**Kick-off memo: reduced-voltage starter for 22 kW pump and fan motors**

Pump and fan installers on weak rural and workshop supplies can't start a 22 kW cage motor directly: the lights dip and the supplier complains. We will offer them an autotransformer motor starter in a steel cabinet, 1,200 a year.

**Electrical**
- Supply 380 V, three-phase with neutral, 50 Hz. The motor runs at 42 A and draws up to 6 times that if started direct.
- As delivered, the line current during a start stays below 3 times rated, with at least 30% of direct-start torque.
- For stiff loads on better supplies, the installer can raise the torque to at least 50%, from the front, with hand tools.
- Two starts of 10 s in succession, then 30 minutes' rest. A hot starter refuses the next start but never drops one under way.
- Prospective fault current at the site: 10 kA.

**Site**
- Indoors, up to 40 °C, IP30.
- At most 450 wide, 340 deep and 850 mm high over everything that sticks out, and 60 kg.
- It stands over a cable trench or hangs on a wall. Cables of 16 mm² with M6 lugs come from below. IEC 61439-1 wants their terminals, except those for earth, at least 200 mm above the base.
- All service is from the front, and the door opens at least 90°.
- With the door shut, the operator can start, stop, and read voltage, current and state.

**Cost and making**

The works cost should stay under €700. We are a switchgear shop with sheet-metal and coil-winding benches. There is no money for moulds or hardened press dies, and one person must be able to wire the switchgear at a bench.

**Design reasoning**

**One tap cannot do both jobs**

A tap at a fraction t of the winding gives t² of the direct torque and takes t² of the direct line current. Less than 3 times rated current from a 6-times motor needs t below 0.707. Half the direct torque needs t above 0.707. So I need two taps, and the installer moves lugs between them.

A 50% tap gives only 25% torque and fails. I choose 65% as delivered: 0.65² × 6 = 2.5 times rated current, and 42% torque before the windings' own voltage drop. The second tap is 80%, with 64% torque on the same basis.

**Transformer below, switchgear above**

The core is 200 mm long and the mounting plate 296 wide. Side by side they need 496 mm, and the limit is 450. Turned end-on the core would fit, but its tap studs would face sideways, out of reach from the front. Behind the plate they would be out of reach too.

So the transformer stands on the floor at the rear, and the plate hangs above it, from 252 to 714 mm above the base. The cabinet is 400 wide and 745 high. The site's terminals lie across the front, with their lower studs at exactly 200 mm.

**Copper that stores a start**

Each limb carries 400 turns, tapped at 260 and 320. At 220 V a phase that is 0.55 V a turn. On a limb of 32 × 54 mm, filled to 96% with steel, the flux density is 0.55 / (4.44 × 50 × 0.00166) = 1.5 T.

The mass and cost limits rule out a continuously rated winding. On the 65% tap the middle section carries 0.65² × 252 = 106 A in 3.15 × 1.6 wire, or 21 A/mm². The three coils hold about 12 kg of copper. At a continuous 3 A/mm² they would need seven times that, 84 kg.

At 21 A/mm² copper warms about 2.7 K/s. I calculate with the timer's longest setting, 15 s: two starts add 81 K and end near 121 °C from 40 °C. The insulation is class H, for 180 °C. Formers and duct sticks are glass in a class H resin, cheeks are mica and packers aramid board.

Two thermostats lie on the copper of the centre coil and open at 100 °C, give or take 5. A motor of 7 times rated current warms the copper about 4.4 K/s when it is that hot, so one 15 s start from 105 °C ends near 171 °C. A failed changeover adds 3 s and would end near 184 °C, so for such a motor the first timer must be set to 12 s at most, which keeps even that start near 171 °C. The thermostats sit in the start button's branch, which the start contactor then bridges. They can refuse a start but not interrupt one.

**Changing over without a shorted winding**

Three contactors do the switching: start and run at 65 A, and a 25 A one that closes the star point. If the run contactor closed with the star still made, full phase voltage would lie on 260 turns, and the core would be driven to 1.5 × 400 / 260 = 2.3 T. With the start contactor still closed, it would short the top 140 turns. So the run coil is fed through break contacts of both others.

This is an open transition. A closed one would spare the motor the gap, but needs another timed step with winding left in series. I drew the simpler circuit; its surge at changeover may briefly pass 3 times rated current, and even the 6 of a direct start. So the changeover must become a closed one before release; whether the core then needs an air gap has to be worked out. With the star opened first, bridging the top 140 turns does no harm, so the run coil must keep the star's break contact and lose the start contactor's. A second timer, set 3 s after the first, ends a start that fails to change over.

**Bars on the plate, lashed cables below**

Between breaker and contactors I use 9 × 2 mm copper bars: 42 / 18 = 2.3 A/mm². They are cut by laser, folded, tinned and epoxy-coated in the phase's colour. Three bridge bars cross at heights 9 mm apart, which leaves 7 mm of air between bare faces.

A 10 kA fault peaks at about 17 kA. Cables 17.5 mm apart then repel with 2 × 10⁻⁷ × 17,000² / 0.0175 = 3,300 N/m. So the motor and supply cables are tied to a 5 mm glass-polyester board behind the terminals, and a grooved block of the same laminate holds the bridge bars together.

**Live terminals beside a tap change**

The incoming links stay live with the breaker open, yet the installer must work near them. One cover for everything would expose them at each tap change. I fit two: a clear polycarbonate shroud over all seven links and the tap studs, and under it a second cover over the supply and neutral links only, with its own screws. The second stays on.

The transformer stands on bearers 35 mm high, so its tap studs lie 67 mm above the base and a socket reaches them over the sill.

**Sheet work without hardened dies**

Sides and back are 1.2 mm steel; roof, floor and door are 1.5. Five folded sheets are welded into the body. The front edges of sides, roof and floor form a frame with a gutter, whose lip presses the door's 8 mm foam gasket by 2.5 mm. Standard turret tools make the side louvres; their 2 mm gap stops the 2.5 mm probe of IP30.

The mounting plate is punched, collared and tapped on the same press. Core strips are sheared and stacked in packets, which saves a lamination die. Laminate boards and clear covers are routed, the covers then folded hot, and gaskets cut with steel-rule dies, which cost little.

The door is inset with a 2 mm gap. A sliding stay stops it at 105°, before its edge levers on the frame.

**What we buy**

Breaker (63 A, 25 kA), contactors, overload relay (37 to 50 A), timers, relay, meters, lamps, buttons, lock, rails, ducts and insulators are catalogue items. The 35 mm rail lets one person snap most devices on at the bench.

**Order of assembly**

1. Weld body and door with their lugs and studs, and coat them.
2. Wind the coils with leads, sticks and thermostats; stack the core, close and clamp it, varnish the whole.
3. Equip and wire the plate on the bench.
4. Fit gland plate, earth bar and transformer, then the plate, whose open slots drop onto its lower studs.
5. Fit terminals, lash the power cables, add the covers.
6. Equip and hang the door, connect and bond it, set the relays and test.

**Check against the brief**

- Size: met. 400 wide of 450 and 745 high of 850; 304.5 deep of 340, from the lamp lenses to the plugs in the back. The breaker's door handle may stand out 48 mm at most.
- Mass: to be weighed. I estimate 49 kg with wire, and the specification enters that; the limit is 60.
- Line current: missed with the open changeover, and to be tested with a closed one. On the tap it is 2.5 times rated by calculation, but the short surge at changeover may be higher.
- Torque as delivered: to be tested. It is 42% before winding drop; I expect about 36% with the motor at rest.
- Raised torque: to be tested, 64% before winding drop. The lugs move from the front with a socket.
- Two 10 s starts: met by calculation, about 94 °C of the 180 allowed. Cooling in 30 minutes is to be tested.
- Refusing a hot start: the circuit provides for it. How far the thermostats lag behind the copper is to be tested.
- 10 kA fault: to be tested.
- 40 °C and IP30: to be tested. Running losses are estimated at 45 W.
- Trench or wall: holes for four M10 floor bolts or four M8 wall bolts are there. The wall load is to be tested. On a wall the four 11 mm floor holes would stay open and let in the 2.5 mm probe of IP30, so four plugs for them come in a bag with the cabinet, to be pressed in from below before it is hung.
- Cables from below, M6 studs: met. Phase and neutral terminals: drawn exactly on the 200 mm limit, so tolerances can miss it; their bearer must rise, and how far is to be worked out. The earth studs stand lower, on a bar at the floor.
- Front service: met, as devices, plate nuts and tap studs face the door. Door: met, 105° for the 90° asked.
- Operation with the door shut: met, by two buttons, two meters and three lamps.
- One person at a bench: met for the control wiring between the plate's devices; the power cables and the wires to door, door switch and thermostats follow in the cabinet.
- Works cost: not costed, and must be before release, against the €700. Short-time copper, no hardened dies and catalogue devices serve it.
- Volume, 1,200 a year: served by the same choices of process.

Four weak spots stay open. The contactors are interlocked electrically only; star and run must stand side by side and get a mechanical interlock. The overload relay guards the running path, not the start; it must move to where both paths join, and whether its class 10 lets a start through has to be worked out. No timer enforces the rest, and at 94 °C the thermostats still allow a third start; whether that calls for a rest timer is to be asked of the buyer. Fourth, safe isolation for the tap change is missed: the door switch stops the motor but doesn't isolate the supply, so a welded start contactor would leave the tap studs live. Before release the breaker needs a padlockable handle on the door, which stays shut until the breaker is off; the voltmeter is in its way and must move, and with a handle over 59 mm across so must the nameplate. The handle's shaft and door latch, and the voltmeter's new place and wires, have to be worked out. The model has none of these changes yet: it still has the open changeover, and terminals, contactors, overload relay, voltmeter and nameplate in their old places, and lacks the mechanical interlock, the breaker's door handle and the bag of four floor plugs.

design.py (build123d, millimetres) builds the pieces and their assembly, and ends with product, the parts list, where each made piece names the folder of its shop programs. Its other words: bodies: what moves as one, the first standing still; joins: how the copies of a body hold; joints: a tree, each at 0 in the pose drawn; after: joints that move first; holds_by: the pair that keeps a setting, or hand, or load; flexible: thin and springy; stops: copies that meet at the end of a range; loops: pins that close a linkage; followers: pushed along until they touch; springs: their two ends; order: each copy with the way it comes from, and how far; show: about six seconds of the product at work; set: formed after fitting; along: threaded on before the wire is fixed; in_place: wound, tied or threaded where it sits; yearly: how many are made in a year; spec: the ratings, loads, sizes and flows of such a product; turn: leaves its place by turning; drives: what moves each axis; tools: tool points with their payload; harnesses: wires and cables with their ends, holds and runs, cut to length. Part 1 of 6:

FILE: design.py
"""Autotransformer motor starter cabinet: 22 kW, 380 V, 42 A, taps at 65% and 80%, open transition."""

import math
from types import SimpleNamespace

from build123d import *


# Sheet; each is bent on an inside radius of its own thickness
SKIN = 1.5  # roof, floor and door
WALL_T = 1.2  # sides and back
PLATE_T = 1.5  # the mounting plate
HEAVY = 2  # gland plate, bearers, brackets, stay lug and rail, and core clamps
THICK = 3  # lock cam and lock clamp
GUARD_T = 2  # shroud, barrier, supply cover and bar cover
BEND = 2 * SKIN  # the room that a bend of door or body takes
CLEAR = {3: 3.4, 4: 4.5, 5: 5.5, 6: 6.6, 8: 9}  # clearance holes by thread
LUG_HOLE, LUG_T = 6.4, 2  # palm of an M6 cable lug
STUD_HOLE = 6  # for an M6 clinch stud

# Body: the front face lies on y = 0
WIDTH, HEIGHT = 400, 745
DEPTH = 290
STILE, HEAD = 24, 22  # front frame beside the door, and above and below it
REBATE, GUTTER, LIP_Y = 22, 24, 7  # gutter behind the door: its floor, width and the edge of its lip
CAP_FLANGE, CAP_FLANGE_Y = 14, 30  # welding flanges of roof and floor, and where they begin
BACK_FLANGE, RELIEF = 18, 2
LIFT_X, LIFT_Y, WELD_NUT_HOLE = 175, 180, 10.5  # two M8 eye bolts lift it over its centre of mass
LOUVRE_L, LOUVRE_W, LOUVRE_H, LOUVRE_PITCH = 80, 12, 3.2, 20  # their gap of 2 stops the 2.5 probe of IP30
LOUVRE_Y = (100, 200)
LOUVRE_Z = [z + k * LOUVRE_PITCH for z in (82, 620) for k in range(4)]
ANCHOR_D, ANCHOR_X, ANCHOR_Y = 11, 178, (60, 255)  # for M10 bolts, on a stand or over a cable trench
HANGING_D, HANGING_HOLES, PLUG_HEAD, PLUG_L = 10, (330, 640), (13, 1.5), 9  # or four M8 bolts hang it on a wall; these holes come plugged
WALL_X, WALL_Y = WIDTH / 2 - WALL_T, DEPTH - WALL_T
OPENING_X = WIDTH / 2 - STILE
LIP_X, LIP_Z = OPENING_X - GUTTER, HEAD + GUTTER

# Cable entry
GLAND_Y, GLAND_OPENING, GLAND_PLATE, GLAND_STUDS = 82, (170, 64), (220, 104), (196, 84)
GLAND_POINTS = [(i * GLAND_STUDS[0] / 2, j * GLAND_STUDS[1] / 2) for i in (-1, 0, 1) for j in (-1, 1)]
GLAND_GASKET_T, GLAND_HOLE, GLAND_R = 3, 11, 5
GROMMET_HOLE, GROMMET_PITCH, GROMMET_RIM = 40, 72, (4, 2.2)  # the motor's cable on the left, the supply on the right, both between the tap studs
SITE_CLIP = dict(d=22, wide=12, t=1.4, hole=5.3, reach=19)  # takes the pull of each cable
GRIP_Y = SITE_CLIP["d"] / 2 + SITE_CLIP["t"]  # the cable bracket's face, behind the cables' axes
GRIP_H, GRIP_Z, GRIP_ARCH, GRIP_FOOT = 32, 22, 9, 24  # the bracket's height, its clips, the arch over the grommets and its feet
GRIP_SCREW_X = [side * (GROMMET_PITCH / 2 + SITE_CLIP["reach"]) for side in (-1, 1)]

# Earth bar on the floor, with a stud each for the supply, the motor and the site's bonding
EARTH_BAR_X, EARTH_BAR_Y, EARTH_BAR_L, EARTH_POSTS, EARTH_WAYS, EARTH_PITCH = -136, 94, 108, 84, 3, 20

# Door
GAP = 2
DOOR_W, DOOR_H = 2 * (OPENING_X - GAP), HEIGHT - 2 * (HEAD + GAP)
DOOR_FLANGE, CORNER_GAP = 15, 0.2
GASKET_W, GASKET_T = 10, 8
GASKET_OUTSIDE, GASKET_INSIDE = ((2 * LIP_X + SKIN + more, HEIGHT - 2 * LIP_Z + SKIN + more, r) for more, r in ((GASKET_W, 5), (-GASKET_W, 2)))
HINGE_X, HINGE_Y, HINGE_Z = -DOOR_W / 2 + 9, 7, (80, HEIGHT - 80)  # the lower hinge lies close to the stay, whose pull it takes
PIN_D, PIN_HOLE, EYE_R, EYE_T, CRANK_X, CRANK_Y = 5, 5.2, 5, 4, 4, (6, 8)
NOTCH_W, NOTCH_Y = EYE_T + 3, 8  # in the door's flange: the width, and what is left of the flange
KNUCKLE_W, KNUCKLE_L = 2 * (HINGE_Y - SKIN), 16
THRUST_T, HINGE_PLAY = 1, 0.5
HINGE_TOP, HINGE_BOTTOM = KNUCKLE_L / 2 + HINGE_PLAY + EYE_T, -KNUCKLE_L / 2 - THRUST_T - EYE_T  # from the middle of the knuckle
HINGE_LUG_Z = [z + up for z in HINGE_Z for up in (HINGE_BOTTOM + EYE_T / 2, HINGE_TOP - EYE_T / 2)]
PIN_HEAD, PIN_GROOVE, PIN_CHAMFER = (8, 2), (4, 0.75), 0.5  # diameter and length; the groove takes a DIN 6799 clip 4
PIN_GRIP = HINGE_TOP - HINGE_BOTTOM + HINGE_PLAY
PIN_TAIL = 3  # beyond the grip
DOOR_SWING = 105

# Door stay: an arm from a lug on the door to a slotted rail on the sill; it stops the door before it levers on the frame
STAY_R, STAY_Y, STAY_Z = 95, 13, 55  # the lug's eye, across from the hinge and back from the front face, and the top of lug and rail
STAY_L, STAY_W, STAY_T, STAY_HOLE, STAY_SLOT = 190, 14, 3, 5.3, 5.5
STAY_LUG_L, STIFFENER_X, STIFFENER_H = 36, (-143, 97), 45  # the lug's tab, and its channel across the door
STAY_RAIL_H, STAY_RAIL_END = 29, 25  # the rail, and its length beyond the pin's travel
STAY_GRIP = STAY_T + THRUST_T + HEAVY + HINGE_PLAY
STAY_SPRING = dict(wire=1.2, outer=8, active_coils=4, free_length=13.5, fitted_length=10)  # 59 N clamp the rail between two brass washers: 6 N at the lock move the open door
SLIDE_TOP = THRUST_T + STAY_T + STAY_SPRING["fitted_length"]  # the seat of the sliding pin's head, above the rail
SLIDE_GRIP = SLIDE_TOP + HEAVY + THRUST_T
STAY_X, SILL_Y = HINGE_X + STAY_R, REBATE + SKIN
STAY_OPEN = Vector(HINGE_X, HINGE_Y) + Vector(STAY_R, STAY_Y - HINGE_Y).rotate(Axis.Z, -DOOR_SWING)  # the lug's eye with the door open
STAY_TRAVEL = (STAY_OPEN.X + math.sqrt(STAY_L**2 - (STAY_Y - STAY_OPEN.Y) ** 2), STAY_X + STAY_L)  # of the pin in the slot

# Door interlock switch, on a plate behind the stay's rail
SWITCH_X, SWITCH_Z, SWITCH_PLATE = 124, 82, (28, 64)
SWITCH_SIZE, SWITCH_NECK, SWITCH_NECK_L, SWITCH_POSTS, PLUNGER_D = (49, 18, 24), 12, 12, 20, 6
SWITCH_TRAVEL = (4, 8)  # sprung out, and pulled out for service
SWITCH_SET = 4  # from its shoulder to the plate; two nuts set it to the shut door
SWITCH_Y = SILL_Y + 2 * HEAVY + SWITCH_SET

# On the door
GROUP_X = 9  # the devices stand symmetric about this line
NAME_W, NAME_H, NAME_Z, NAME_RIVETS = 88, 47, 668, (80, 39)
RIVET_HEAD = 5
LABEL_T, RIVET_D, MANDREL_D, RIVET_HOLE = 0.5, 2.4, 1.55, 2.5
METER_W, METER_H, METER_Z, METER_PITCH = 74, 41, 606, 139
METER_WINDOW = (64, 31)
METER_STUDS, METER_BACK, METER_DEPTH, METER_POSTS, METER_POST_L, BARREL_D, BARREL_Y = 69, 14, 36, 22, 10, 44, -14
DIAL_SIZE, DIAL_Y, DIAL_DEPTH, DIAL_T = (64, 52), -8, 10, 1
METER_STUD_L, ARBOR_D, ARBOR_END, POINTER_Z = 19, 2, -18, (-8, -7.5)
POINTER_Y, SCALE_R, SCALE_ARC, SCALE_TICKS, SCALE_LINE = -25, 33, 90, ((21, 3), (5, 5)), 0.6  # ticks: count and length
MASK_Y, MASK_R = -33, 22
DEVICE_PITCH, LAMP_Z, BUTTON_Z = 90, 533, 467
DEVICE_D, DEVICE_HOLE = 22, 22.5  # 22 mm device and hole, IEC 60947-5-1
LAMP_D, LAMP_COLLAR, LENS_D, LAMP_FRONT = 26, 5, 23, 13
LAMP_DEPTH, LAMP_BAY, LAMP_POSTS, LAMP_SCREW_HEAD, LENS_THREAD = 44, 11, 10, 6, 18
RING_NUT_D, RING_NUT_H, RING_NUT_FLUTES = 29, 5, 12
BEZEL_D, CAP_D, BEZEL_H = 25.5, 22, 12
BUTTON_TRAVEL, BUTTON_DEPTH, BLOCK_L, BARREL_L, COLLAR_Z = 4, 52, 38, 18, (-14, -24)
STEM_D, STEM_COLLAR, BUTTON_SPRING_D, BUTTON_SEAT = 6, (9, 1.5), 12, -14
SLIDER_D, LEAF, BLOCK_ROOM, BLOCK_SEAT, BLOCK_CLAMP = 4, (4, 16, 0.6), (7, 20, 14.5), -50.5, -44  # the contact bridge, and its room in the block
CAP_Z, LEAF_Z = 1 + BUTTON_TRAVEL, BLOCK_CLAMP + (BUTTON_TRAVEL - LEAF[2]) / 2
LEGEND_W, LEGEND_H, LEGEND_UP = 23, 10, 18
METER_X = [GROUP_X + k * METER_PITCH / 2 for k in (-1, 1)]  # ammeter, voltmeter
LAMP_X = [GROUP_X + k * DEVICE_PITCH for k in (-1, 0, 1)]  # starting, running, stopped
BUTTON_X = [GROUP_X + k * DEVICE_PITCH / 2 for k in (-1, 1)]  # start, stop

# Lock, from its middle on the door's face: y up, z outward
LOCK_X, LOCK_Z = 131, HEIGHT / 2
LOCK_W, LOCK_L, LOCK_H = 25, 76, 6.5
HANDLE_W, POCKET_W, HANDLE_Z = 14.5, 16.4, (2, 8)
SPINDLE_Y, KEY_Y, KEY_D = 16, -17, 10.5
CUP_W, CUP_L, CUP_DEPTH, CUP_SCREW_Y = 20, 72, 14, (-2, -16)
SPINDLE_D, SPINDLE_SQUARE, SPINDLE_HEAD, SPINDLE_LUG, TONGUE = 11, 7.5, (-4, -1.5), 3, (5, 4.6)
KEY_SEAT, CATCH_Z, CUP_TAP, SPINDLE_TAP = 3, 3.5, 9, 10
KEY_SHANK, KEY_COLLAR, KEY_WELL, KEY_TURN = 6, 8, 10, 90
BIT_W, BIT_REACH, BIT_Z, BIT_PLAY = 4, 7.5, (-3, -1), 0.2  # the barrel's bit, under a ledge of the housing
HANDLE_PIVOT, CATCH_PIVOT = (SPINDLE_Y + 2, 4.5), (-26.5, -8)
HANDLE_SWING, CATCH_SWING, LOCK_TURN = 45, 7, 90
CAM_W, CAM_REACH, CAM_Y = 24, 38, REBATE + WALL_T
STIRRUP_Y, STIRRUP_ENDS = CUP_DEPTH + 0.5, (-32, 6)  # its legs grip the door before it meets the cup
WING_X, WING_Y, WING_L, WING_ANGLE = 13, 3.5, 12.5, 18  # the cam's lead-in: where it begins, its length and slope
HANDLE_SPRING, CATCH_SPRING = dict(d=4, y=10.5, z=(-3, 5)), dict(d=3, y=(-30, -35), z=-2)  # diameter and seats
HANDLE_SPRING_L, CATCH_SPRING_L = HANDLE_SPRING["z"][1] - HANDLE_SPRING["z"][0], CATCH_SPRING["y"][0] - CATCH_SPRING["y"][1]

# Transformer: 400 turns a limb at 0.55 V a turn and 1.5 T, tapped at 260 and 320, class H.
# Two starts of 15 s in succession take the copper from 40 C to 121 C with a motor of 6 times its rated current, and to 169 C with one of 7.5 times.
LIMB, STACK, WINDOW_W = 32, 54, 52
WINDING_H, PACKER_T, PACKER_TIP_R, CHEEK_T = 104, 4, 20, 1
CUSHION_W, CUSHION_T, CUSHION_SET = 6, 3, 2.5  # a soft ring at each end of a coil: its width, and its thickness free and under the yoke
COIL_H = WINDING_H + 2 * (PACKER_T + CHEEK_T)
WINDOW_H = COIL_H + 2 * CUSHION_SET
PACKET = 4.5  # the laps change sides every nine sheets of 0.5; each limb and yoke is one block
YOKE_WASHER = (8.2, 18, 2)  # glass-epoxy, under head and nut of each yoke bolt: bore, outside and thickness
SLEEVE_D, SLEEVE_WALL, SLEEVE_L, CORE_HOLE = 8, 0.9, STACK + 2 * (HEAVY + YOKE_WASHER[2]) - 1, 8.2  # the bolts' sleeves pass core and clamps, and end in those washers
LIMB_PITCH = LIMB + WINDOW_W
YOKE_L, YOKE_Z = 2 * LIMB_PITCH + LIMB, (WINDOW_H + LIMB) / 2
FORMER_PLAY, FORMER_T, FORMER_L = 0.5, 1.5, WINDOW_H - 2  # it ends short of both yokes
TURNS, WIRES = (260, 60, 80), ([2.8, 1], [3.15, 1.6], [4.75, 1.7])  # inner, middle and outer winding, in 8 layers of 33, 2 of 30 and 4 of 20
BUILDS = (10, 4, 8, 0.5)  # the three windings, whose layers take 9.6, 3.6 and 7.6 with enamel and aramid paper, and the wrap
STICK, STICK_PITCH = 4, 26  # two square sticks keep a duct open behind the inner winding
THERMOSTAT, THERMOSTAT_Z, TAIL_SLOT = (20, 8, 4), 30, (14, 7)  # its size and height in the coil, and the way out for its wires
THERMOSTAT_OPENS, THERMOSTAT_SPREAD = 100, 5  # deg C: from there one more full start stays within class H
CHEEK_EYE = [*[size + 2 * (FORMER_PLAY + FORMER_T) + 0.2 for size in (LIMB, STACK)], FORMER_PLAY + FORMER_T]
CUSHION_OUTSIDE = [size + k * CUSHION_W for size, k in zip(CHEEK_EYE, (2, 2, 1))]
STICK_Y = STACK / 2 + FORMER_PLAY + FORMER_T + BUILDS[0] + STICK / 2
LEAD_W, LEAD_T, LEAD_LAP, LEAD_X, LEAD_END, TAPING_T = 12, 1, 25, 10.5, 9, 0.5
CLAMP_LEG, CLAMP_FLANGE, CLAMP_TOP = 35, 31, 20  # the flange's face lies CLAMP_TOP from the yoke's middle
UPPER_CLAMP_L, LOWER_CLAMP_L = 220, 290
ROD_X, ROD_Y, ROD_L, FOOT_X = LIMB_PITCH / 2, 49, 210, 134  # the tie rods stand between the coils
HOOK_X, HOOK_D = 98, 10  # for the hoist's hooks
CORE_EARTH_X, CORE_STRIP_T, CORE_STRIP_IN = -61, 0.5, 14  # the earth studs of the upper clamps, and the strip that is laid in between the yoke's sheets
INSULATOR_D, INSULATOR_H, INSERT_L = 30, 30, 10.5  # under the power terminals
POST_D, POST_H, POST_PITCH = 20, 35, 112  # the slim insulators under the boards
BOARD_L, BOARD_H, BOARD_T, BOARD_Z = 214, 24, 5, 69  # the tap studs stand BOARD_Z below the core's middle, the brazed joints of line and star cables as far above it
BEARER_L, BEARER_W, BEARER_H, BEARER_FOOT, PAD_T = 116, 40, 35, 12, 4  # a socket passes over the sill straight onto the tap studs
PAD_SIZE, PAD_HOLE = (22, STACK + 2 * CLAMP_FLANGE, 3), 10  # width, length and corner radius
FOOT_Z = SKIN + BEARER_H + PAD_T
CORE_Y, CORE_Z = 215, FOOT_Z + CLAMP_TOP + YOKE_Z
BOARD_Y = STACK / 2 + HEAVY + POST_H  # the board's back, in front of the core's middle
JOINT_Y = BOARD_Y + BOARD_T + TAPING_T + LEAD_T  # the face of the line and star leads, which lie between two cleats
CLEAT_SPACER = (6.4, 12, LEAD_T + LUG_T + 2 * TAPING_T)  # as thick as a taped joint
PHASES = (-1, 0, 1)

# Power terminals; the site's studs stand 200 above the base, IEC 61439-1
TERMINAL_Y, TERMINAL_Z = 92, 220  # face and middle of their bearer
CROSS_L, CROSS_H, CROSS_FLANGES = 292, 44, (10, 26)  # the upper flange carries the cleat board
BRACKET_H, BRACKET_FOOT, PILLAR_X, PILLAR_H, PILLAR_STUD, PILLAR_TAP = 30, 25, 134, 65, (-1.5, -10), 12
LINK_W, LINK_T, LINK_L, LINK_HOLES, LINK_PITCH, LINK_COUNT = 20, 3, 55, 20, 36, 7
LINKS = [(k - LINK_COUNT // 2) * LINK_PITCH for k in range(LINK_COUNT)]  # U, V, W, N, L1, L2, L3
MOTOR_X, NEUTRAL_X, SUPPLY_X = LINKS[:3], LINKS[3], LINKS[4:]
SHROUD_Z, SHROUD_NOTCH = (62, 276), (40, 48)  # it reaches down to the sill, before the tap studs; the notch passes the door switch
BARRIER_H, PILLAR_HOLE, CABLE_SLOT = 133, 12, 9  # the shroud's back wall, and the slots for the cables, which bar a 12 mm finger
COMB_L, COMB_H, COMB_FLOOR, COMB_GROOVE = 248, 30, 3, LINK_W + 0.4
SUPPLY_COVER_X, SUPPLY_COVER_Z = (-19, 127), (152, 272)  # under the shroud, over the links that stay live with the breaker open
STANDOFF_H, STANDOFF_TAP = 25, 9
STANDOFF_POINTS = [(x - LINK_PITCH / 2, -24) for x in SUPPLY_X[::2]]  # between the links, below their middles
BARRIER_Y = TERMINAL_Y - INSULATOR_H - GUARD_T  # its front
LINK_Y = BARRIER_Y - COMB_FLOOR

# Cleat board behind the terminals: motor and supply cables are lashed to it, line and star leads pass through it.
# At 17 kA peak neighbours repel with 3.3 N a mm, some 400 N at each tie; the ties are 7.6 wide and bear 540 N.
LANE, TIE_HOLE = 17.5, 10  # between the cables of a set, and the holes between them: two straps of 7.6 x 1.8 need 8.4
CLEAT_X, CLEAT_Y, CLEAT_POSTS = (-102, 154), (86, 176), [(-90, 109), (90, 109)]
CLEAT_TAB, LINE_ROW_Y = (58, 14), 180  # a tab at its rear edge takes the line leads, behind the star leads
MOTOR_LANE_Y, SUPPLY_LANE_X, CLEAT_ROW_Y = 122.5, 117.5, 166  # the middle cables, and the rear row of ties and holes
MOTOR_TIE_X, SUPPLY_TIE_Y, TAP_TIE_Z = (20, -48), 126, 152  # the tap leads are lashed to the barrier
LINE_HOLE, STAR_HOLE = 7.8, 5.7
CLEAT_Z = TERMINAL_Z + CROSS_H / 2 + POST_H  # its underside

# Mounting plate: it is set down on the lower studs by two open slots; all four nuts face the door's opening
PLATE_W, PLATE_Z, PLATE_FLANGE = 296, (252, 714), 15
COLLAR_H = {4: 1.4, 5: 1.6}  # behind the tapped holes
PLATE_STUDS = [(-128, 264), (128, 264), (-110, 676), (115, 676)]
SPACER_D, SPACER_WALL, SPACER_L = 13, 1.5, 14
PLATE_Y = WALL_Y - SPACER_L - PLATE_T
RAIL_W, RAIL_H, RAIL_T, RAIL_TROUGH, RAIL_SLOT, RAIL_PITCH = 35, 7.5, 1, 27, (15, 5.3), 25  # EN 60715 TH 35-7.5
FOOT_FLOOR = 5.5  # from a device's back to the rail's face
CONTROL_Z, CONTACTOR_Z = 622, 446  # the upper rails
STRIP_X, STRIP_Z = -78, 312  # the terminals' rail: a screwdriver reaches both rows of screws over the cleat board and beside the starting cables
SHORT_RAIL_X, SHORT_RAIL_L, LONG_RAIL_X, LONG_RAIL_L = -50, 130, -4, 225
DUCT_W, DUCT_H, DUCT_T, DUCT_SLOT, DUCT_PITCH = 25, 40, 1.2, 8, 20
DUCT_Z, DUCT_L = (700, 544, 372), 144
RISER_X = SHORT_RAIL_X - (DUCT_L + DUCT_W) / 2
RISER_Z, RISER_L = (DUCT_Z[0] + DUCT_Z[-1]) / 2, DUCT_Z[0] - DUCT_Z[-1] + DUCT_W

# Switchgear, each from the middle of its back: y up, z outward
BREAKER_W, BREAKER_H, BREAKER_D, BREAKER_POLE, BREAKER_HOLES = 76, 130, 70, 25, (25, 90)
PAD_Y, PAD_TOP, BREAKER_PAD, BREAKER_SEAT = 58, 25, (16.5, 14, 4), 20  # terminal pads, and the seats of the fixing screws
BREAKER_NOSE, BREAKER_VENT_Z = 52, (46, 51, 56)
BREAKER_TOGGLE = dict(pivot=58, hub=9, wide=12, thick=8, long=34, swing=30)
BREAKER_SHOULDER, BREAKER_WELL, COVER_T, COVER_LAP = 66, 10, 1.5, 8
COVER_HOODS, BAR_SLOT = (32, 14), 10.5  # over the supply's lugs and over the feeder bars
COVER_PLAY, BEAD_R, BEAD_IN, PEG_L, PEG_SLIT = 0.1, 0.6, 1.5, 12, 3  # the terminal covers snap on by beads
POWER_X, BREAKER_Z = 65, 615
LARGE = SimpleNamespace(  # 65 A contactor: case, terminals, E-core and armature, contacts
    w=55, h=114, shoulder=96, nose=68, d=135, pole=17.5, clamp=53, screw=6,
    leg=16, stack=18, window=11, core=34, armature=20, pull=40, return_spring=9, strip=9, strip_t=2.5, tips=28)
SMALL = SimpleNamespace(  # 25 A contactor
    w=45, h=85, shoulder=78, nose=51, d=102, pole=13, clamp=45, screw=5,
    leg=11, stack=14, window=9, core=26, armature=17, pull=15, return_spring=7, strip=6.5, strip_t=1.5, tips=22)
CLAMP_DEPTH, CLAMP_SCREW_L = 13, 12  # how far a bar goes into a terminal
FERRULE = {16: 5.2, 10: 4.2, 6: 3.3, 1.5: 1.7}  # across the flats when crimped square, by mm2
CAGE_L, CAGE_WALL, CAGE_FLOOR, CAGE_ROOF = 11, 1.5, 2.5, 6
CAGE_OPENS, CAGE_SUNK, CAGE_PLAY = 8, 3, 0.2  # its travel, and how deep it lies behind the case's mouth
CONTACT_GAP, WIPE, TIP_T = 4, 2, 1  # at each of a bridge's two breaks; the carrier runs on by the wipe
STROKE = CONTACT_GAP + WIPE
CASE_WALL, CASE_FLOOR, CORE_SEAT, LID_T, CONTACT_DEPTH, CHAMBER_FLOOR = 2.5, 11, 9, 4, 4, 3.5
BOBBIN_T, BOBBIN_PLAY, COIL_STRIP = 1.5, 0.3, (3, 1)
CARRIER_T, CARRIER_PLAY, CARRIER_JAW, FLAG, ARMATURE_PIN = 12, 0.2, 1.5, (14, 8, 7), 3
CONTACT_SPRING_L, SPRING_WIRE, FINE_WIRE, SPIGOT_H = 13, 0.7, 0.4, 2
ARC_PLATES, ARC_PLATE_T, ARC_PITCH = 4, 1, 3
AUX_W, AUX_H, AUX_Z, COIL_X, COIL_Z = 12, 76, (24, 40), 6, 14  # auxiliary and coil terminals
START_X = POWER_X - LARGE.w - AUX_W
STAR_X = START_X - (LARGE.w + SMALL.w) / 2 - AUX_W
OVERLOAD_H, OVERLOAD_D, OVERLOAD_AUX, RESET_TRAVEL = 64, 112, 96, 3
OVERLOAD_BACK, OVERLOAD_SHOULDER = 20, 80
OVERLOAD_DIAL, OVERLOAD_RESET = (-12, 14), (15, 14)
OVERLOAD_Z = CONTACTOR_Z - (LARGE.h + OVERLOAD_H) / 2
BAR_W, BAR_T, PALM_W, BRIDGE_RISE, BRIDGE_REACH, STAR_PIN = 9, 2, 14, (10, 19, 28), 26, SMALL.strip
BRACE, BRACE_GROOVE = (26, 40, 8), (2.6, 5)  # the block that ties the bridge bars together, and the width and depth of its grooves
BAR_COVER_W, BAR_COVER_D, BAR_COVER_Z = 196, 91, (485, 530, 538.5)  # over the bars: its lower edge, the top of its legs and its roof
BAR_COVER_FOOT, BAR_COVER_PLAY, BAR_COVER_SCREWS = 18, 1.5, [(side * 108, 508) for side in (-1, 1)]
CT_W, CT_H, CT_T, CT_WINDOW, CT_EYE, CT_FEET, CT_FOOT_T = 46, 62, 30, 20, 30, 44, 3
CT_X, CT_Z, CT_POSTS, CT_CLAMP = 123, 330, 12, 53
STOP_W, STOP_H, STOP_D = 8, 44, 34  # end stop
MOUTH, SCREW_SINK = (4, 8), 3  # the entry of a control wire, and how deep its screw lies
MCB_W, MCB_H, MCB_POLE, MCB_CLAMP = 35.6, 85, 17.8, 22
MCB_NOSE, MCB_SHOULDER, MCB_D = 45, FOOT_FLOOR + 44, FOOT_FLOOR + 68  # DIN 43880
MCB_TOGGLE = dict(pivot=68, hub=5, wide=28, thick=4, long=16, swing=60)
TIMER_W, TIMER_H, TIMER_D, TIMER_NOSE, TIMER_SHOULDER, TIMER_POLE, TIMER_CLAMP = 22.5, 80, 90, 54, 40, 7, 24
KNOB_D, KNOB_H, KNOB_STEM, KNOB_SWING, KNOB_TICKS = 11, 4, (4, 6), 270, 11
SOCKET_W, SOCKET_H, SOCKET_D, SOCKET_POLE, SOCKET_DECKS = 27, 76, 30, 6.2, (12, 22)
BLADES = [(4.4 * (k - 1.5), y) for y in (8.4, 4.3, -2) for k in range(4)] + [(x, -8.35) for x in (-6.6, 6.6)]  # 14-blade relay base
WAY_W, WAY_H, WAY_CLAMP, WAYS, SEPARATOR_T = 6.2, 48, 22, 16, 2  # rail terminals
WAY_SHOULDER, WAY_NECK, WAY_NOSE, WAY_D = 32, 38, 30, 47
WAY_CAGE, WAY_SCREWS, WAY_SCREW_TOP, WAY_BORE = (3.6, 6), [(0, -10), (0, 10)], 42, 3.8
ROW_X, STRIP_ROW_X = (x - SHORT_RAIL_L / 2 + 3 + STOP_W for x in (SHORT_RAIL_X, STRIP_X))  # where the rows on the short rails begin
MCB_X = ROW_X + MCB_W / 2
TIMER_X = [ROW_X + MCB_W + (k + 0.5) * TIMER_W for k in range(2)]  # transfer, guard
SOCKET_X = ROW_X + MCB_W + 2 * TIMER_W + SOCKET_W / 2
WAY_X = [STRIP_ROW_X + (k + 0.5) * WAY_W for k in range(WAYS)]
SEPARATOR_X = STRIP_ROW_X + WAYS * WAY_W + SEPARATOR_T / 2
EARTH_WAY_X = SEPARATOR_X + (SEPARATOR_T + WAY_W) / 2

# What holds and earths the wiring
POWER_CLIP, CLIP_LINER = dict(d=18, wide=12, t=0.8, hole=5.3, reach=16), 1.5  # a steel band, lined with rubber
LOOP_CLIP = dict(d=12, wide=10, t=1.2, hole=4.4, reach=14)
POWER_CLIP_X, POWER_CLIP_Z = 134, (475, 560, 645)
DOOR_CLIP, WALL_CLIP = (-122, 390), (130, 290)  # x, z on the door; y, z on the left wall
TRUNK_Z = 502  # the door's wires run between lamps and buttons
TIE_MOUNTS = [(x, TRUNK_Z) for x in (-84, 20)]
SILL_TIES, WALL_TIES = ((30, SILL_Y + HEAVY, 38), (-120, SILL_Y, 33)), ((150, 55), (156, 192))  # for the door switch's wires
LUGS = {16: dict(wide=12, reach=26, barrel=11, d=7.5, bore=5.5), 6: dict(wide=10, reach=21, barrel=8, d=5.5, bore=3.8),
        2.5: dict(wide=10, reach=19, barrel=7, d=4.3, bore=2.3)}  # cable lugs by mm2
LUG_PALM = 7.5  # from the hole to where the palm rises to the barrel
DOOR_EARTH, WALL_EARTHS = (-120, 630), ((70, 595), (200, 237))  # on the door and the left wall

# Fasteners by thread
PITCH = {3: 0.5, 4: 0.7, 5: 0.8, 6: 1, 8: 1.25, 12: 1, 18: 1, 22: 1.5}
FLATS = {3: 5.5, 4: 7, 5: 8, 6: 10, 8: 13, 12: 14}
NUT_H = {3: 2.4, 4: 3.2, 6: 5.2, 8: 6.8, 12: 2.5}
HEX_HEAD_H = {5: 3.5, 6: 4}
PAN_HEAD = {4: (8, 3.1), 5: (9.5, 3.7), 6: (12, 4.6)}
WASHER = {4: (4.3, 9, 0.8), 5: (5.3, 10, 1), 6: (6.4, 12, 1.6), 8: (8.4, 16, 1.6)}
CONICAL = (6.4, 14, 1.5)  # DIN 6796 M6, pressed flat
SPRING_WASHER = {4: (4.1, 7.6, 0.9), 5: (5.1, 9.2, 1.2)}  # DIN 127 B, pressed flat
LOCK_COLLAR = (12, 9.2)  # ISO 7040 M8: diameter and height
STUD_COLLAR = 1  # the foot of a weld stud
LARGE_WASHER = (6.4, 18, 1.6)  # ISO 7093 M6
CLINCH_NUT, CLINCH_SHANK = (11, 4), (8.7, 0.9)  # M6: diameter and height
E_CLIP = (9, 3.3, 0.7)  # DIN 6799 size 4: outside, mouth and thickness
WELD_NUT = (14, 5.6, 0.9)  # DIN 929 M8: across the flats, body and pilot
FLANGE_NUT = {4: (10, 4.6), 5: (11.8, 5), 6: (14.2, 6), 8: (17.9, 8)}

UP, DOWN = (Align.CENTER, Align.CENTER, Align.MIN), (Align.CENTER, Align.CENTER, Align.MAX)
CUT = Mode.SUBTRACT
LEFT, RIGHT, FRONT, BACK, BELOW, ABOVE = [-1, 0, 0], [1, 0, 0], [0, -1, 0], [0, 1, 0], [0, 0, -1], [0, 0, 1]


# ---------------------------------------------------------------- Features

def span(size, middle=0):
    return middle - size / 2, middle + size / 2


def corners(size):
    return [(i * size[0] / 2, j * size[1] / 2) for i in (-1, 1) for j in (-1, 1)]


def block(x, y, z, mode=Mode.ADD):
    """A pad or pocket between two values on each axis."""
    with Locations((sum(x) / 2, sum(y) / 2, sum(z) / 2)):
        Box(abs(x[1] - x[0]), abs(y[1] - y[0]), abs(z[1] - z[0]), mode=mode)


def boss(d, z, places=((0, 0),), mode=Mode.ADD):
    """Round bosses or bores along z."""
    with Locations(*[(x, y, sum(z) / 2) for x, y in places]):
        Cylinder(d / 2, abs(z[1] - z[0]), mode=mode)


def cross_holes(d, length, places):
    """Holes along y, about their middles."""
    with Locations(*places):
        Cylinder(d / 2, length, rotation=(90, 0, 0), mode=CUT)


def beads(d, z, places, mode=Mode.ADD):
    """The round bead of a snap about z, or its groove."""
    with Locations(*[(x, y, z) for x, y in places]):
        Torus(d / 2, BEAD_R + COVER_PLAY * (mode == CUT), mode=mode)


def folded(plane, path, t):
    """The section of a sheet t thick whose middle follows path, with square bends of inside radius t."""
    path = [Vector(*p) for p in path]
    ways = [(b - a).normalized() for a, b in zip(path, path[1:])]
    lefts = [Vector(-w.Y, w.X) * (t / 2) for w in ways]
    shifts = [lefts[0], *(a + b for a, b in zip(lefts, lefts[1:])), lefts[-1]]
    with BuildSketch(plane, mode=Mode.PRIVATE) as section:
        with BuildLine():
            Polyline(*[p + s for p, s in zip(path, shifts)], *[p - s for p, s in zip(path[::-1], shifts[::-1])], close=True)
        make_face()
        for p, s, a, b in zip(path[1:], shifts[1:], ways, ways[1:]):
            inward = s * a.cross(b).Z
            fillet(section.vertices().sort_by_distance(p + inward)[0], t)
            fillet(section.vertices().sort_by_distance(p - inward)[0], 2 * t)
    return section.sketch


def mirrored(half):
    """A path and its mirror image across x = 0."""
    return [*half, *[(-x, y) for x, y in half[::-1]]]


# ---------------------------------------------------------------- Body

# The frame's corner joint, as x and height: mitred on the flats, square across the bends
MITRE = [(WIDTH / 2 - BEND, 0), (WIDTH / 2 - BEND, BEND), (OPENING_X + BEND, HEAD - BEND), (OPENING_X - SKIN, HEAD - BEND),
         (OPENING_X - SKIN, HEAD + SKIN), (LIP_X + BEND, LIP_Z - BEND), (LIP_X, LIP_Z - BEND), (LIP_X, LIP_Z)]


def louvre_hood():
    """The form of one louvre, pressed inward, toward +x, and open upward, so that drips run off outside."""
    with BuildPart(mode=Mode.PRIVATE) as hood:
        with BuildSketch(Plane.XZ):
            Polygon((0, -LOUVRE_W / 2), (LOUVRE_H, LOUVRE_W / 2), (0, LOUVRE_W / 2), align=None)
        extrude(amount=LOUVRE_L / 2, both=True)
        with BuildSketch():
            Polygon((0, -LOUVRE_L / 2), (LOUVRE_L / 2, 0), (0, LOUVRE_L / 2), align=None)
        extrude(amount=LOUVRE_W, both=True, mode=Mode.INTERSECT)
    return hood.part


def make_right_side():
    """A side wall with its stile of the frame."""
    m = WALL_T / 2
    profile = [(LIP_X + m, LIP_Y), (LIP_X + m, REBATE + m), (OPENING_X + m, REBATE + m), (OPENING_X + m, m), (WALL_X + m, m), (WALL_X + m, DEPTH)]
    hood = louvre_hood()
    with BuildPart() as side:
        extrude(folded(Plane.XY, profile, WALL_T), HEIGHT, dir=(0, 0, 1))
        with BuildSketch(Plane.XZ):
            Polygon(*mirrored(MITRE), align=None)
            Polygon(*[(-x, HEIGHT - z) for x, z in mirrored(MITRE)], align=None)
        extrude(amount=REBATE + BEND, dir=(0, 1, 0), mode=CUT)
        for x, mode in ((WALL_X, Mode.ADD), (WIDTH / 2, CUT)):  # louvres
            with Locations(*[Location((x, y, z), (0, 0, 180)) for y in LOUVRE_Y for z in LOUVRE_Z]):
                add(hood, mode=mode)
    return side.part


def make_left_side():
    right = make_right_side()
    with BuildPart() as side:
        mirror(right, about=Plane.YZ)
    return side.part


def make_back():
    """Its flanges are spot welded inside the sides, between those of roof and floor."""
    m, end = WALL_T / 2, CAP_FLANGE + RELIEF
    with BuildPart() as back:
        pan = mirrored([(WALL_X - m, DEPTH - BACK_FLANGE), (WALL_X - m, DEPTH - m)])
        extrude(folded(Plane.XY.offset(end), pan, WALL_T), HEIGHT - 2 * end, dir=(0, 0, 1))
        block(span(2 * (WALL_X - BEND - 1)), (WALL_Y, DEPTH), (0, HEIGHT))
        for z in ((0, CAP_FLANGE), (HEIGHT - CAP_FLANGE, HEIGHT)):
            block(span(2 * WALL_X), (WALL_Y, DEPTH), z)
        cross_holes(HANGING_D, WALL_T, [(x, DEPTH - m, HEIGHT / 2 + z) for x, z in corners(HANGING_HOLES)])
    return back.part


def body_end():
    """An end of the body with its rail of the frame; the outer face lies on z = 0."""
    m = SKIN / 2
    profile = [(LIP_Y, LIP_Z - m), (REBATE + m, LIP_Z - m), (REBATE + m, HEAD - m), (m, HEAD - m), (m, m), (CAP_FLANGE_Y, m)]
    with BuildPart() as end:
        extrude(folded(Plane.YZ, profile, SKIN), WIDTH / 2, both=True)
        with BuildSketch(Plane.XZ):
            Polygon(*mirrored([*MITRE[:3], (OPENING_X, HEAD - BEND), (OPENING_X, HEAD + SKIN), *MITRE[4:]]), align=None)  # the return runs on to the stiles
        extrude(amount=DEPTH, dir=(0, 1, 0), mode=Mode.INTERSECT)
        block(span(2 * WALL_X), (BEND + SKIN, CAP_FLANGE_Y - RELIEF), (0, SKIN))
        sides = mirrored([(WALL_X - m, CAP_FLANGE), (WALL_X - m, m)])
        extrude(folded(Plane.XZ.offset(-CAP_FLANGE_Y), sides, SKIN), WALL_Y - BEND - CAP_FLANGE_Y, dir=(0, 1, 0))
        extrude(folded(Plane.YZ, [(CAP_FLANGE_Y, m), (WALL_Y - m, m), (WALL_Y - m, CAP_FLANGE)], SKIN), WALL_X - BEND, both=True)
        for side in (-1, 1):  # bend reliefs
            block((side * (OPENING_X - SKIN), side * WIDTH), (REBATE - BEND, CAP_FLANGE_Y), (CAP_FLANGE, LIP_Z), CUT)
            block((side * (WALL_X - BEND - 1), side * WIDTH), (CAP_FLANGE_Y - RELIEF, CAP_FLANGE_Y), (0, CAP_FLANGE), CUT)
            block((side * (WALL_X - BEND - 1), side * WIDTH), (WALL_Y - BEND - 1, DEPTH), (0, CAP_FLANGE), CUT)
    return end.part


def make_roof():
    end = body_end()
    with BuildPart() as roof:
        add(end)
        boss(WELD_NUT_HOLE, (0, SKIN), [(side * LIFT_X, LIFT_Y) for side in (-1, 1)], CUT)
    return roof.part


def make_floor():
    end = body_end()
    with BuildPart() as floor:
        add(end)
        with BuildSketch():
            with Locations((0, GLAND_Y)):
                RectangleRounded(*GLAND_OPENING, GLAND_R)
            with Locations(*[(side * ANCHOR_X, y) for side in (-1, 1) for y in ANCHOR_Y]):
                Circle(ANCHOR_D / 2)
        extrude(amount=SKIN, mode=CUT)
    return floor.part


def make_bearer():
    """A top-hat channel under each end of the transformer."""
    m = HEAVY / 2
    hat = mirrored([(BEARER_W / 2 + BEARER_FOOT, m), (BEARER_W / 2 - m, m), (BEARER_W / 2 - m, BEARER_H - m)])
    with BuildPart() as bearer:
        extrude(folded(Plane.XZ, hat, HEAVY), BEARER_L / 2, both=True)
    return bearer.part


def make_damping_pad():
    with BuildPart() as pad:
        with BuildSketch():
            RectangleRounded(*PAD_SIZE)
            with GridLocations(0, 2 * ROD_Y, 1, 2):
                Circle(PAD_HOLE / 2, mode=CUT)
        extrude(amount=PAD_T)
    return pad.part


def make_wall_bracket():
    """An angle on each side wall for the terminal bearer; the wall is at x = 0, the seat on y = 0."""
    m, reach = HEAVY / 2, WALL_X - PILLAR_X
    with BuildPart() as bracket:
        extrude(folded(Plane.XY, [(m, BRACKET_FOOT), (m, m), (reach + 12, m)], HEAVY), BRACKET_H / 2, both=True)
        cross_holes(CLINCH_SHANK[0], HEAVY, [(reach, m, 0)])  # for an M6 clinch nut
    return bracket.part


def make_gland_plate():
    with BuildPart() as plate:
        with BuildSketch():
            RectangleRounded(*GLAND_PLATE, GLAND_R)
            with Locations(*GLAND_POINTS):
                Circle(CLEAR[6] / 2, mode=CUT)
            with GridLocations(GROMMET_PITCH, 0, 2, 1):
                Circle(GROMMET_HOLE / 2, mode=CUT)
        extrude(amount=HEAVY)
    return plate.part


def make_gland_gasket():
    with BuildPart() as gasket:
        with BuildSketch():
            RectangleRounded(*GLAND_PLATE, GLAND_R)
            RectangleRounded(*GLAND_OPENING, GLAND_R, mode=CUT)
            with Locations(*GLAND_POINTS):
                Circle(GLAND_HOLE / 2, mode=CUT)
        extrude(amount=GLAND_GASKET_T)
    return gasket.part


def make_cable_bracket():
    """An angle on the gland plate's rear studs that arches over the grommets; the plate's middle is the origin."""
    m, (length, wide) = HEAVY / 2, GLAND_PLATE
    with BuildPart() as bracket:
        extrude(folded(Plane.YZ, [(wide / 2, m), (GRIP_Y + m, m), (GRIP_Y + m, GRIP_H)], HEAVY), length / 2, both=True)
        with BuildSketch(Plane.XZ):
            RectangleRounded(length - 2 * GRIP_FOOT, 2 * GRIP_ARCH, HEAVY)
        extrude(amount=-wide, mode=CUT)
        fillet(bracket.edges().filter_by(Axis.Y).group_by(Axis.Z)[-1] + bracket.edges().filter_by(Axis.Z).group_by(Axis.Y)[-1], GLAND_R)
        boss(CLEAR[6], (0, HEAVY), [(x, GLAND_STUDS[1] / 2) for x in span(GLAND_STUDS[0])], CUT)
        cross_holes(CLEAR[5], HEAVY, [(x, GRIP_Y + m, GRIP_Z) for x in GRIP_SCREW_X])
    return bracket.part


def make_earth_bar():
    with BuildPart() as bar:
        with BuildSketch():
            RectangleRounded(LINK_W, EARTH_BAR_L, 2)
            with GridLocations(0, EARTH_POSTS, 1, 2):
                Circle(CLEAR[8] / 2, mode=CUT)
            with GridLocations(0, EARTH_PITCH, 1, EARTH_WAYS):
                Circle(STUD_HOLE / 2, mode=CUT)
        extrude(amount=LINK_T)
    return bar.part


def make_hinge_lug():
    """A cranked eye, welded into the corner between the gutter's floor and its lip; the door's edge swings into the crank."""
    foot, lip = REBATE - HINGE_Y, -LIP_X - WALL_T - HINGE_X
    with BuildPart() as lug:
        with BuildSketch() as outline:
            Polygon((0, 0), (EYE_R, 0), (lip, CRANK_Y[1]), (lip, foot), (CRANK_X, foot), (CRANK_X, CRANK_Y[0]), align=None)
            chamfer(outline.vertices().group_by(Axis.Y)[-1].sort_by(Axis.X)[-1], RELIEF)
            Circle(EYE_R)
            Circle(PIN_HOLE / 2, mode=CUT)
        extrude(amount=EYE_T / 2, both=True)
    return lug.part


# ---------------------------------------------------------------- Door

def make_door():
    """A pan with four flanges; the middle of its face is the origin, the outside is +z."""
    m = SKIN / 2
    with BuildPart() as door:
        for plane, across, along in ((Plane.XZ, DOOR_W, DOOR_H), (Plane.YZ, DOOR_H, DOOR_W)):
            pan = mirrored([(across / 2 - m, -DOOR_FLANGE), (across / 2 - m, -m)])
            extrude(folded(plane, pan, SKIN), along / 2 - BEND, both=True)
        for side in (-1, 1):  # beyond the bends the flanges run on and close the corners
            block(span(DOOR_W), span(SKIN, side * (DOOR_H / 2 - m)), (-BEND, -DOOR_FLANGE))
            block(span(SKIN, side * (DOOR_W / 2 - m)), span(DOOR_H - 2 * (SKIN + CORNER_GAP)), (-BEND, -DOOR_FLANGE))
        with BuildSketch(Plane(origin=(0, -HEIGHT / 2, 0))):
            with Locations(*[(x, LAMP_Z) for x in LAMP_X], *[(x, BUTTON_Z) for x in BUTTON_X]):
                Circle(DEVICE_HOLE / 2)
            with Locations(*[(x, METER_Z) for x in METER_X]):
                Rectangle(METER_WINDOW[0] + 1, METER_WINDOW[1] + 1)
                SlotCenterToCenter(METER_STUDS, CLEAR[3])
            with Locations(*[(GROUP_X + x, NAME_Z + z) for x, z in corners(NAME_RIVETS)]):
                Circle(RIVET_HOLE / 2)
            with Locations((LOCK_X, LOCK_Z)):
                SlotOverall(CUP_L + 0.5, CUP_W + 0.5, rotation=90)
        extrude(amount=-SKIN, mode=CUT)
        with BuildSketch(Plane.YZ.offset(-DOOR_W / 2)):  # notches that pass the hinge lugs
            with Locations(*[(z - HEIGHT / 2, -DOOR_FLANGE) for z in HINGE_LUG_Z]):
                RectangleRounded(NOTCH_W, 2 * (DOOR_FLANGE - NOTCH_Y), SKIN)
        extrude(amount=SKIN, mode=CUT)
    return door.part


def make_hinge_knuckle():
    with BuildPart() as knuckle:
        Box(KNUCKLE_W, KNUCKLE_W, KNUCKLE_L)
        Hole(PIN_HOLE / 2)
    return knuckle.part


def clipped_pin(grip):
    """The head seats on z = 0."""
    with BuildPart() as pin:
        boss(PIN_HEAD[0], (0, PIN_HEAD[1]))
        boss(PIN_D, (0, -grip - PIN_TAIL))
        chamfer(pin.edges().group_by(Axis.Z)[0] + pin.edges().group_by(Axis.Z)[-1], PIN_CHAMFER)
        with BuildSketch(Plane.XY.offset(-grip)):
            Circle(PIN_D)
            Circle(PIN_GROOVE[0] / 2, mode=CUT)
        extrude(amount=-PIN_GROOVE[1], mode=CUT)
    return pin.part


def make_hinge_pin():
    return clipped_pin(PIN_GRIP)


def make_stay_pin():
    return clipped_pin(STAY_GRIP)


def make_sliding_pin():
    return clipped_pin(SLIDE_GRIP)


def make_stay_spring():
    return make_spring(STAY_SPRING["outer"], STAY_SPRING["fitted_length"], STAY_SPRING["wire"])


def make_stay_lug():
    """A channel that stiffens the door against the stay's pull; its lower flange is cut back to the eye, which is the origin."""
    m, (left, right) = HEAVY / 2, (x - STAY_X for x in STIFFENER_X)
    web, top = SKIN + m - STAY_Y, STIFFENER_H - HEAVY - m
    with BuildPart() as lug:
        extrude(folded(Plane.YZ.offset(left), [(STAY_W / 2, top), (web, top), (web, -m), (STAY_W / 2, -m)], HEAVY), right - left, dir=RIGHT)
        with BuildSketch(Plane.XZ):
            with GridLocations(STAY_LUG_L + DOOR_W, 0, 2, 1):
                RectangleRounded(DOOR_W, 5 * HEAVY, HEAVY)
        extrude(amount=STAY_Y, both=True, mode=CUT)
        fillet(lug.edges().filter_by(Axis.Z).group_by(Axis.Y)[-1], 4)
        boss(STAY_HOLE, (0, -HEAVY), mode=CUT)
    return lug.part


def make_stay_rail():
    """An angle behind the sill whose flange lies over the gutter; the middle of the pin's travel is the origin."""
    m, travel = HEAVY / 2, STAY_TRAVEL[1] - STAY_TRAVEL[0]
    leg, overrun = SILL_Y + m - STAY_Y, 2
    with BuildPart() as rail:
        extrude(folded(Plane.YZ, [(-STAY_W / 2, -m), (leg, -m), (leg, -STAY_RAIL_H)], HEAVY), travel / 2 + STAY_RAIL_END, both=True)
        fillet(rail.edges().filter_by(Axis.Z).group_by(Axis.Y)[0], 4)
        with BuildSketch():
            with Locations((overrun / 2, 0)):
                SlotOverall(travel + PIN_D + overrun, STAY_SLOT)
        extrude(amount=-HEAVY, mode=CUT)
    return rail.part


def make_stay_arm():
    with BuildPart() as arm:
        with BuildSketch():
            SlotCenterToCenter(STAY_L, STAY_W)
            with GridLocations(STAY_L, 0, 2, 1):
                Circle(STAY_HOLE / 2, mode=CUT)
        extrude(amount=STAY_T)
    return arm.part


def make_switch_plate():
    """The switch's hole is the origin."""
    w, h = SWITCH_PLATE
    with BuildPart() as plate:
        with BuildSketch():
            with Locations((0, (w - h) / 2)):
                RectangleRounded(w, h, 4)
            Circle(SWITCH_NECK / 2 + 0.25, mode=CUT)
        extrude(amount=HEAVY)
    return plate.part


def make_door_gasket():
    """Foam on the door's back; the frame's lip presses it in by a third."""
    with BuildPart() as gasket:
        with BuildSketch():
            RectangleRounded(*GASKET_OUTSIDE)
            RectangleRounded(*GASKET_INSIDE, mode=CUT)
        extrude(amount=-GASKET_T)
    return gasket.part


def make_nameplate():
    with BuildPart() as plate:
        with BuildSketch():
            RectangleRounded(NAME_W, NAME_H, 2)
            with Locations(*corners(NAME_RIVETS)):
                Circle(RIVET_HOLE / 2, mode=CUT)
        extrude(amount=LABEL_T)
    return plate.part


def make_legend_plate():
    """A tag whose ring lies under the button's bezel."""
    with BuildPart() as legend:
        with BuildSketch():
            Circle(BEZEL_D / 2)
            Rectangle(LEGEND_H, LEGEND_UP, align=(Align.CENTER, Align.MIN))
            with Locations((0, LEGEND_UP)):
                RectangleRounded(LEGEND_W, LEGEND_H, 1)
            Circle(DEVICE_HOLE / 2, mode=CUT)
        extrude(amount=LABEL_T)
    return legend.part

def make_lock_cam():
    """The wing on its leading edge passes behind the frame first, and draws the door onto the gasket."""
    with BuildPart() as cam:
        with BuildSketch() as outline:
            with Locations((0, WING_Y)):
                Rectangle(CAM_REACH, CAM_W / 2 + WING_Y, align=(Align.MIN, Align.MAX))
            fillet(outline.vertices().group_by(Axis.X)[-1].sort_by(Axis.Y)[0], THICK)
            Circle(CAM_W / 2)
            Rectangle(SPINDLE_SQUARE + 0.2, SPINDLE_SQUARE + 0.2, mode=CUT)
        extrude(amount=-THICK)
        with BuildSketch(Plane.XZ.offset(-WING_Y), mode=Mode.PRIVATE) as root:
            with Locations((WING_X, 0)):
                Rectangle(CAM_REACH - WING_X, THICK, align=(Align.MIN, Align.MAX))
        bend = Axis((0, WING_Y, -2 * THICK), LEFT)
        revolve(root.sketch, bend, WING_ANGLE)
        slope = Vector(*BACK).rotate(Axis((0, 0, 0), LEFT), WING_ANGLE)
        extrude(root.sketch.rotate(bend, WING_ANGLE), WING_L, dir=slope)
        fillet(cam.faces().sort_by(Axis((0, 0, 0), slope))[-1].edges().sort_by(SortBy.LENGTH)[:2], THICK / 2)
    return cam.part


def make_lock_clamp():
    """A stirrup over the lock's cup, whose legs bear on the door's back."""
    m, (low, high) = THICK / 2, STIRRUP_ENDS
    stirrup = mirrored([(CUP_W / 2 + THICK + m, -SKIN), (CUP_W / 2 + THICK + m, -STIRRUP_Y - m)])
    with BuildPart() as clamp:
        extrude(folded(Plane.XZ.offset(-high), stirrup, THICK), high - low, dir=FRONT)
        boss(CLEAR[4], (-STIRRUP_Y, -STIRRUP_Y - THICK), [(0, y) for y in CUP_SCREW_Y], CUT)
    return clamp.part


# ---------------------------------------------------------------- Transformer

PACKET_Y = [(k + 0.5) * PACKET - STACK / 2 for k in range(round(STACK / PACKET))]
LAPS = [(y, (-1) ** k * LIMB / 2) for k, y in enumerate(PACKET_Y)]  # each packet's middle, and its shift along the strip
CORE_STRIP_Y, CORE_STRIP_Z = PACKET + (CORE_STRIP_T - STACK) / 2, CLAMP_TOP + STUD_COLLAR + WASHER[6][2] + CORE_STRIP_T / 2
CORE_STRIP_PATH = [(CORE_STRIP_Y, LIMB / 2 - CORE_STRIP_IN), (CORE_STRIP_Y, CORE_STRIP_Z), (-ROD_Y - LEAD_END, CORE_STRIP_Z)]


def mitre_points(z, way, mode):
    """The points of every other packet of the centre limb, or their notches in a yoke."""
    with BuildSketch(*[Plane.XZ.offset(-y) for y in PACKET_Y[::2]], mode=Mode.PRIVATE) as points:
        Polygon((-way * LIMB / 2, z), (way * LIMB / 2, z), (0, z + way * LIMB / 2), align=None)
    extrude(points.sketch, PACKET / 2, both=True, mode=mode)


def make_core_limb():
    """An outer limb: its packets reach in turn through the corner of the upper and of the lower yoke."""
    with BuildPart() as limb:
        with Locations(*[(0, y, shift) for y, shift in LAPS]):
            Box(LIMB, PACKET, WINDOW_H + LIMB)
        cross_holes(CORE_HOLE, STACK, [(0, 0, z) for z in (-YOKE_Z, YOKE_Z)])
    return limb.part


def make_centre_limb():
    with BuildPart() as limb:
        Box(LIMB, STACK, WINDOW_H)
        for way in (-1, 1):
            mitre_points(way * WINDOW_H / 2, way, Mode.ADD)
    return limb.part


def make_core_yoke():
    """The limbs lap into it from below."""
    with BuildPart() as yoke:
        with Locations(*[(shift, y, 0) for y, shift in LAPS]):
            Box(YOKE_L - LIMB, PACKET, LIMB)
        mitre_points(-LIMB / 2, 1, CUT)
        cross_holes(CORE_HOLE, STACK, [(side * LIMB_PITCH, 0, 0) for side in (-1, 1)])
        block(span(LEAD_W + 1, CORE_EARTH_X), span(CORE_STRIP_T, CORE_STRIP_Y), (LIMB / 2 - CORE_STRIP_IN, LIMB / 2), CUT)  # one sheet is notched for the earthing strip
    return yoke.part


def make_core_strip():
    """It earths the core at one point: from between the upper yoke's sheets to the stud of the front clamp. The yoke's middle is y = z = 0."""
    with BuildPart() as strip:
        extrude(folded(Plane.YZ, CORE_STRIP_PATH, CORE_STRIP_T), LEAD_W / 2, both=True)
        boss(LUG_HOLE, span(CORE_STRIP_T, CORE_STRIP_Z), [(0, -ROD_Y)], CUT)
    return strip.part


def make_bolt_sleeve():
    with BuildPart() as sleeve:
        boss(SLEEVE_D, span(SLEEVE_L))
        boss(SLEEVE_D - 2 * SLEEVE_WALL, span(SLEEVE_L), mode=CUT)
    return sleeve.part


def core_clamp(length, holes):
    """An angle on the yoke's face at y = 0; holes: x and diameter of each pair in its flange."""
    m = HEAVY / 2
    with BuildPart() as clamp:
        extrude(folded(Plane.YZ, [(-m, CLAMP_TOP - CLAMP_LEG), (-m, CLAMP_TOP - m), (-CLAMP_FLANGE, CLAMP_TOP - m)], HEAVY), length / 2, both=True)
        cross_holes(CORE_HOLE, HEAVY, [(side * LIMB_PITCH, -m, 0) for side in (-1, 1)])
        cross_holes(STUD_HOLE, HEAVY, [(x, -m, BOARD_Z - YOKE_Z) for x in span(POST_PITCH)])  # for the insulators
        for x, d in holes:
            boss(d, (CLAMP_TOP - HEAVY, CLAMP_TOP), [(side * x, STACK / 2 - ROD_Y) for side in (-1, 1)], CUT)
    return clamp.part


def make_upper_clamp():
    return core_clamp(UPPER_CLAMP_L, [(ROD_X, CLEAR[6]), (HOOK_X, HOOK_D)])


def make_lower_clamp():
    return core_clamp(LOWER_CLAMP_L, [(ROD_X, CLEAR[6]), (FOOT_X, CLEAR[8] + 1)])


def coil_gaps(layer):
    """What lies under a layer of the coil: at the front one more lead for each, at the rear the duct."""
    return (layer + 1) * LEAD_T, STICK if layer else 0


def coil_eye(layer):
    """Width, length and corner radius inside a layer of the coil."""
    r = FORMER_PLAY + FORMER_T + sum(BUILDS[:layer])
    return LIMB + 2 * r, STACK + 2 * r + sum(coil_gaps(layer)), r


def coil_shift(layer):
    """From the limb's middle to the layer's."""
    front, rear = coil_gaps(layer)
    return Pos(0, (rear - front) / 2)
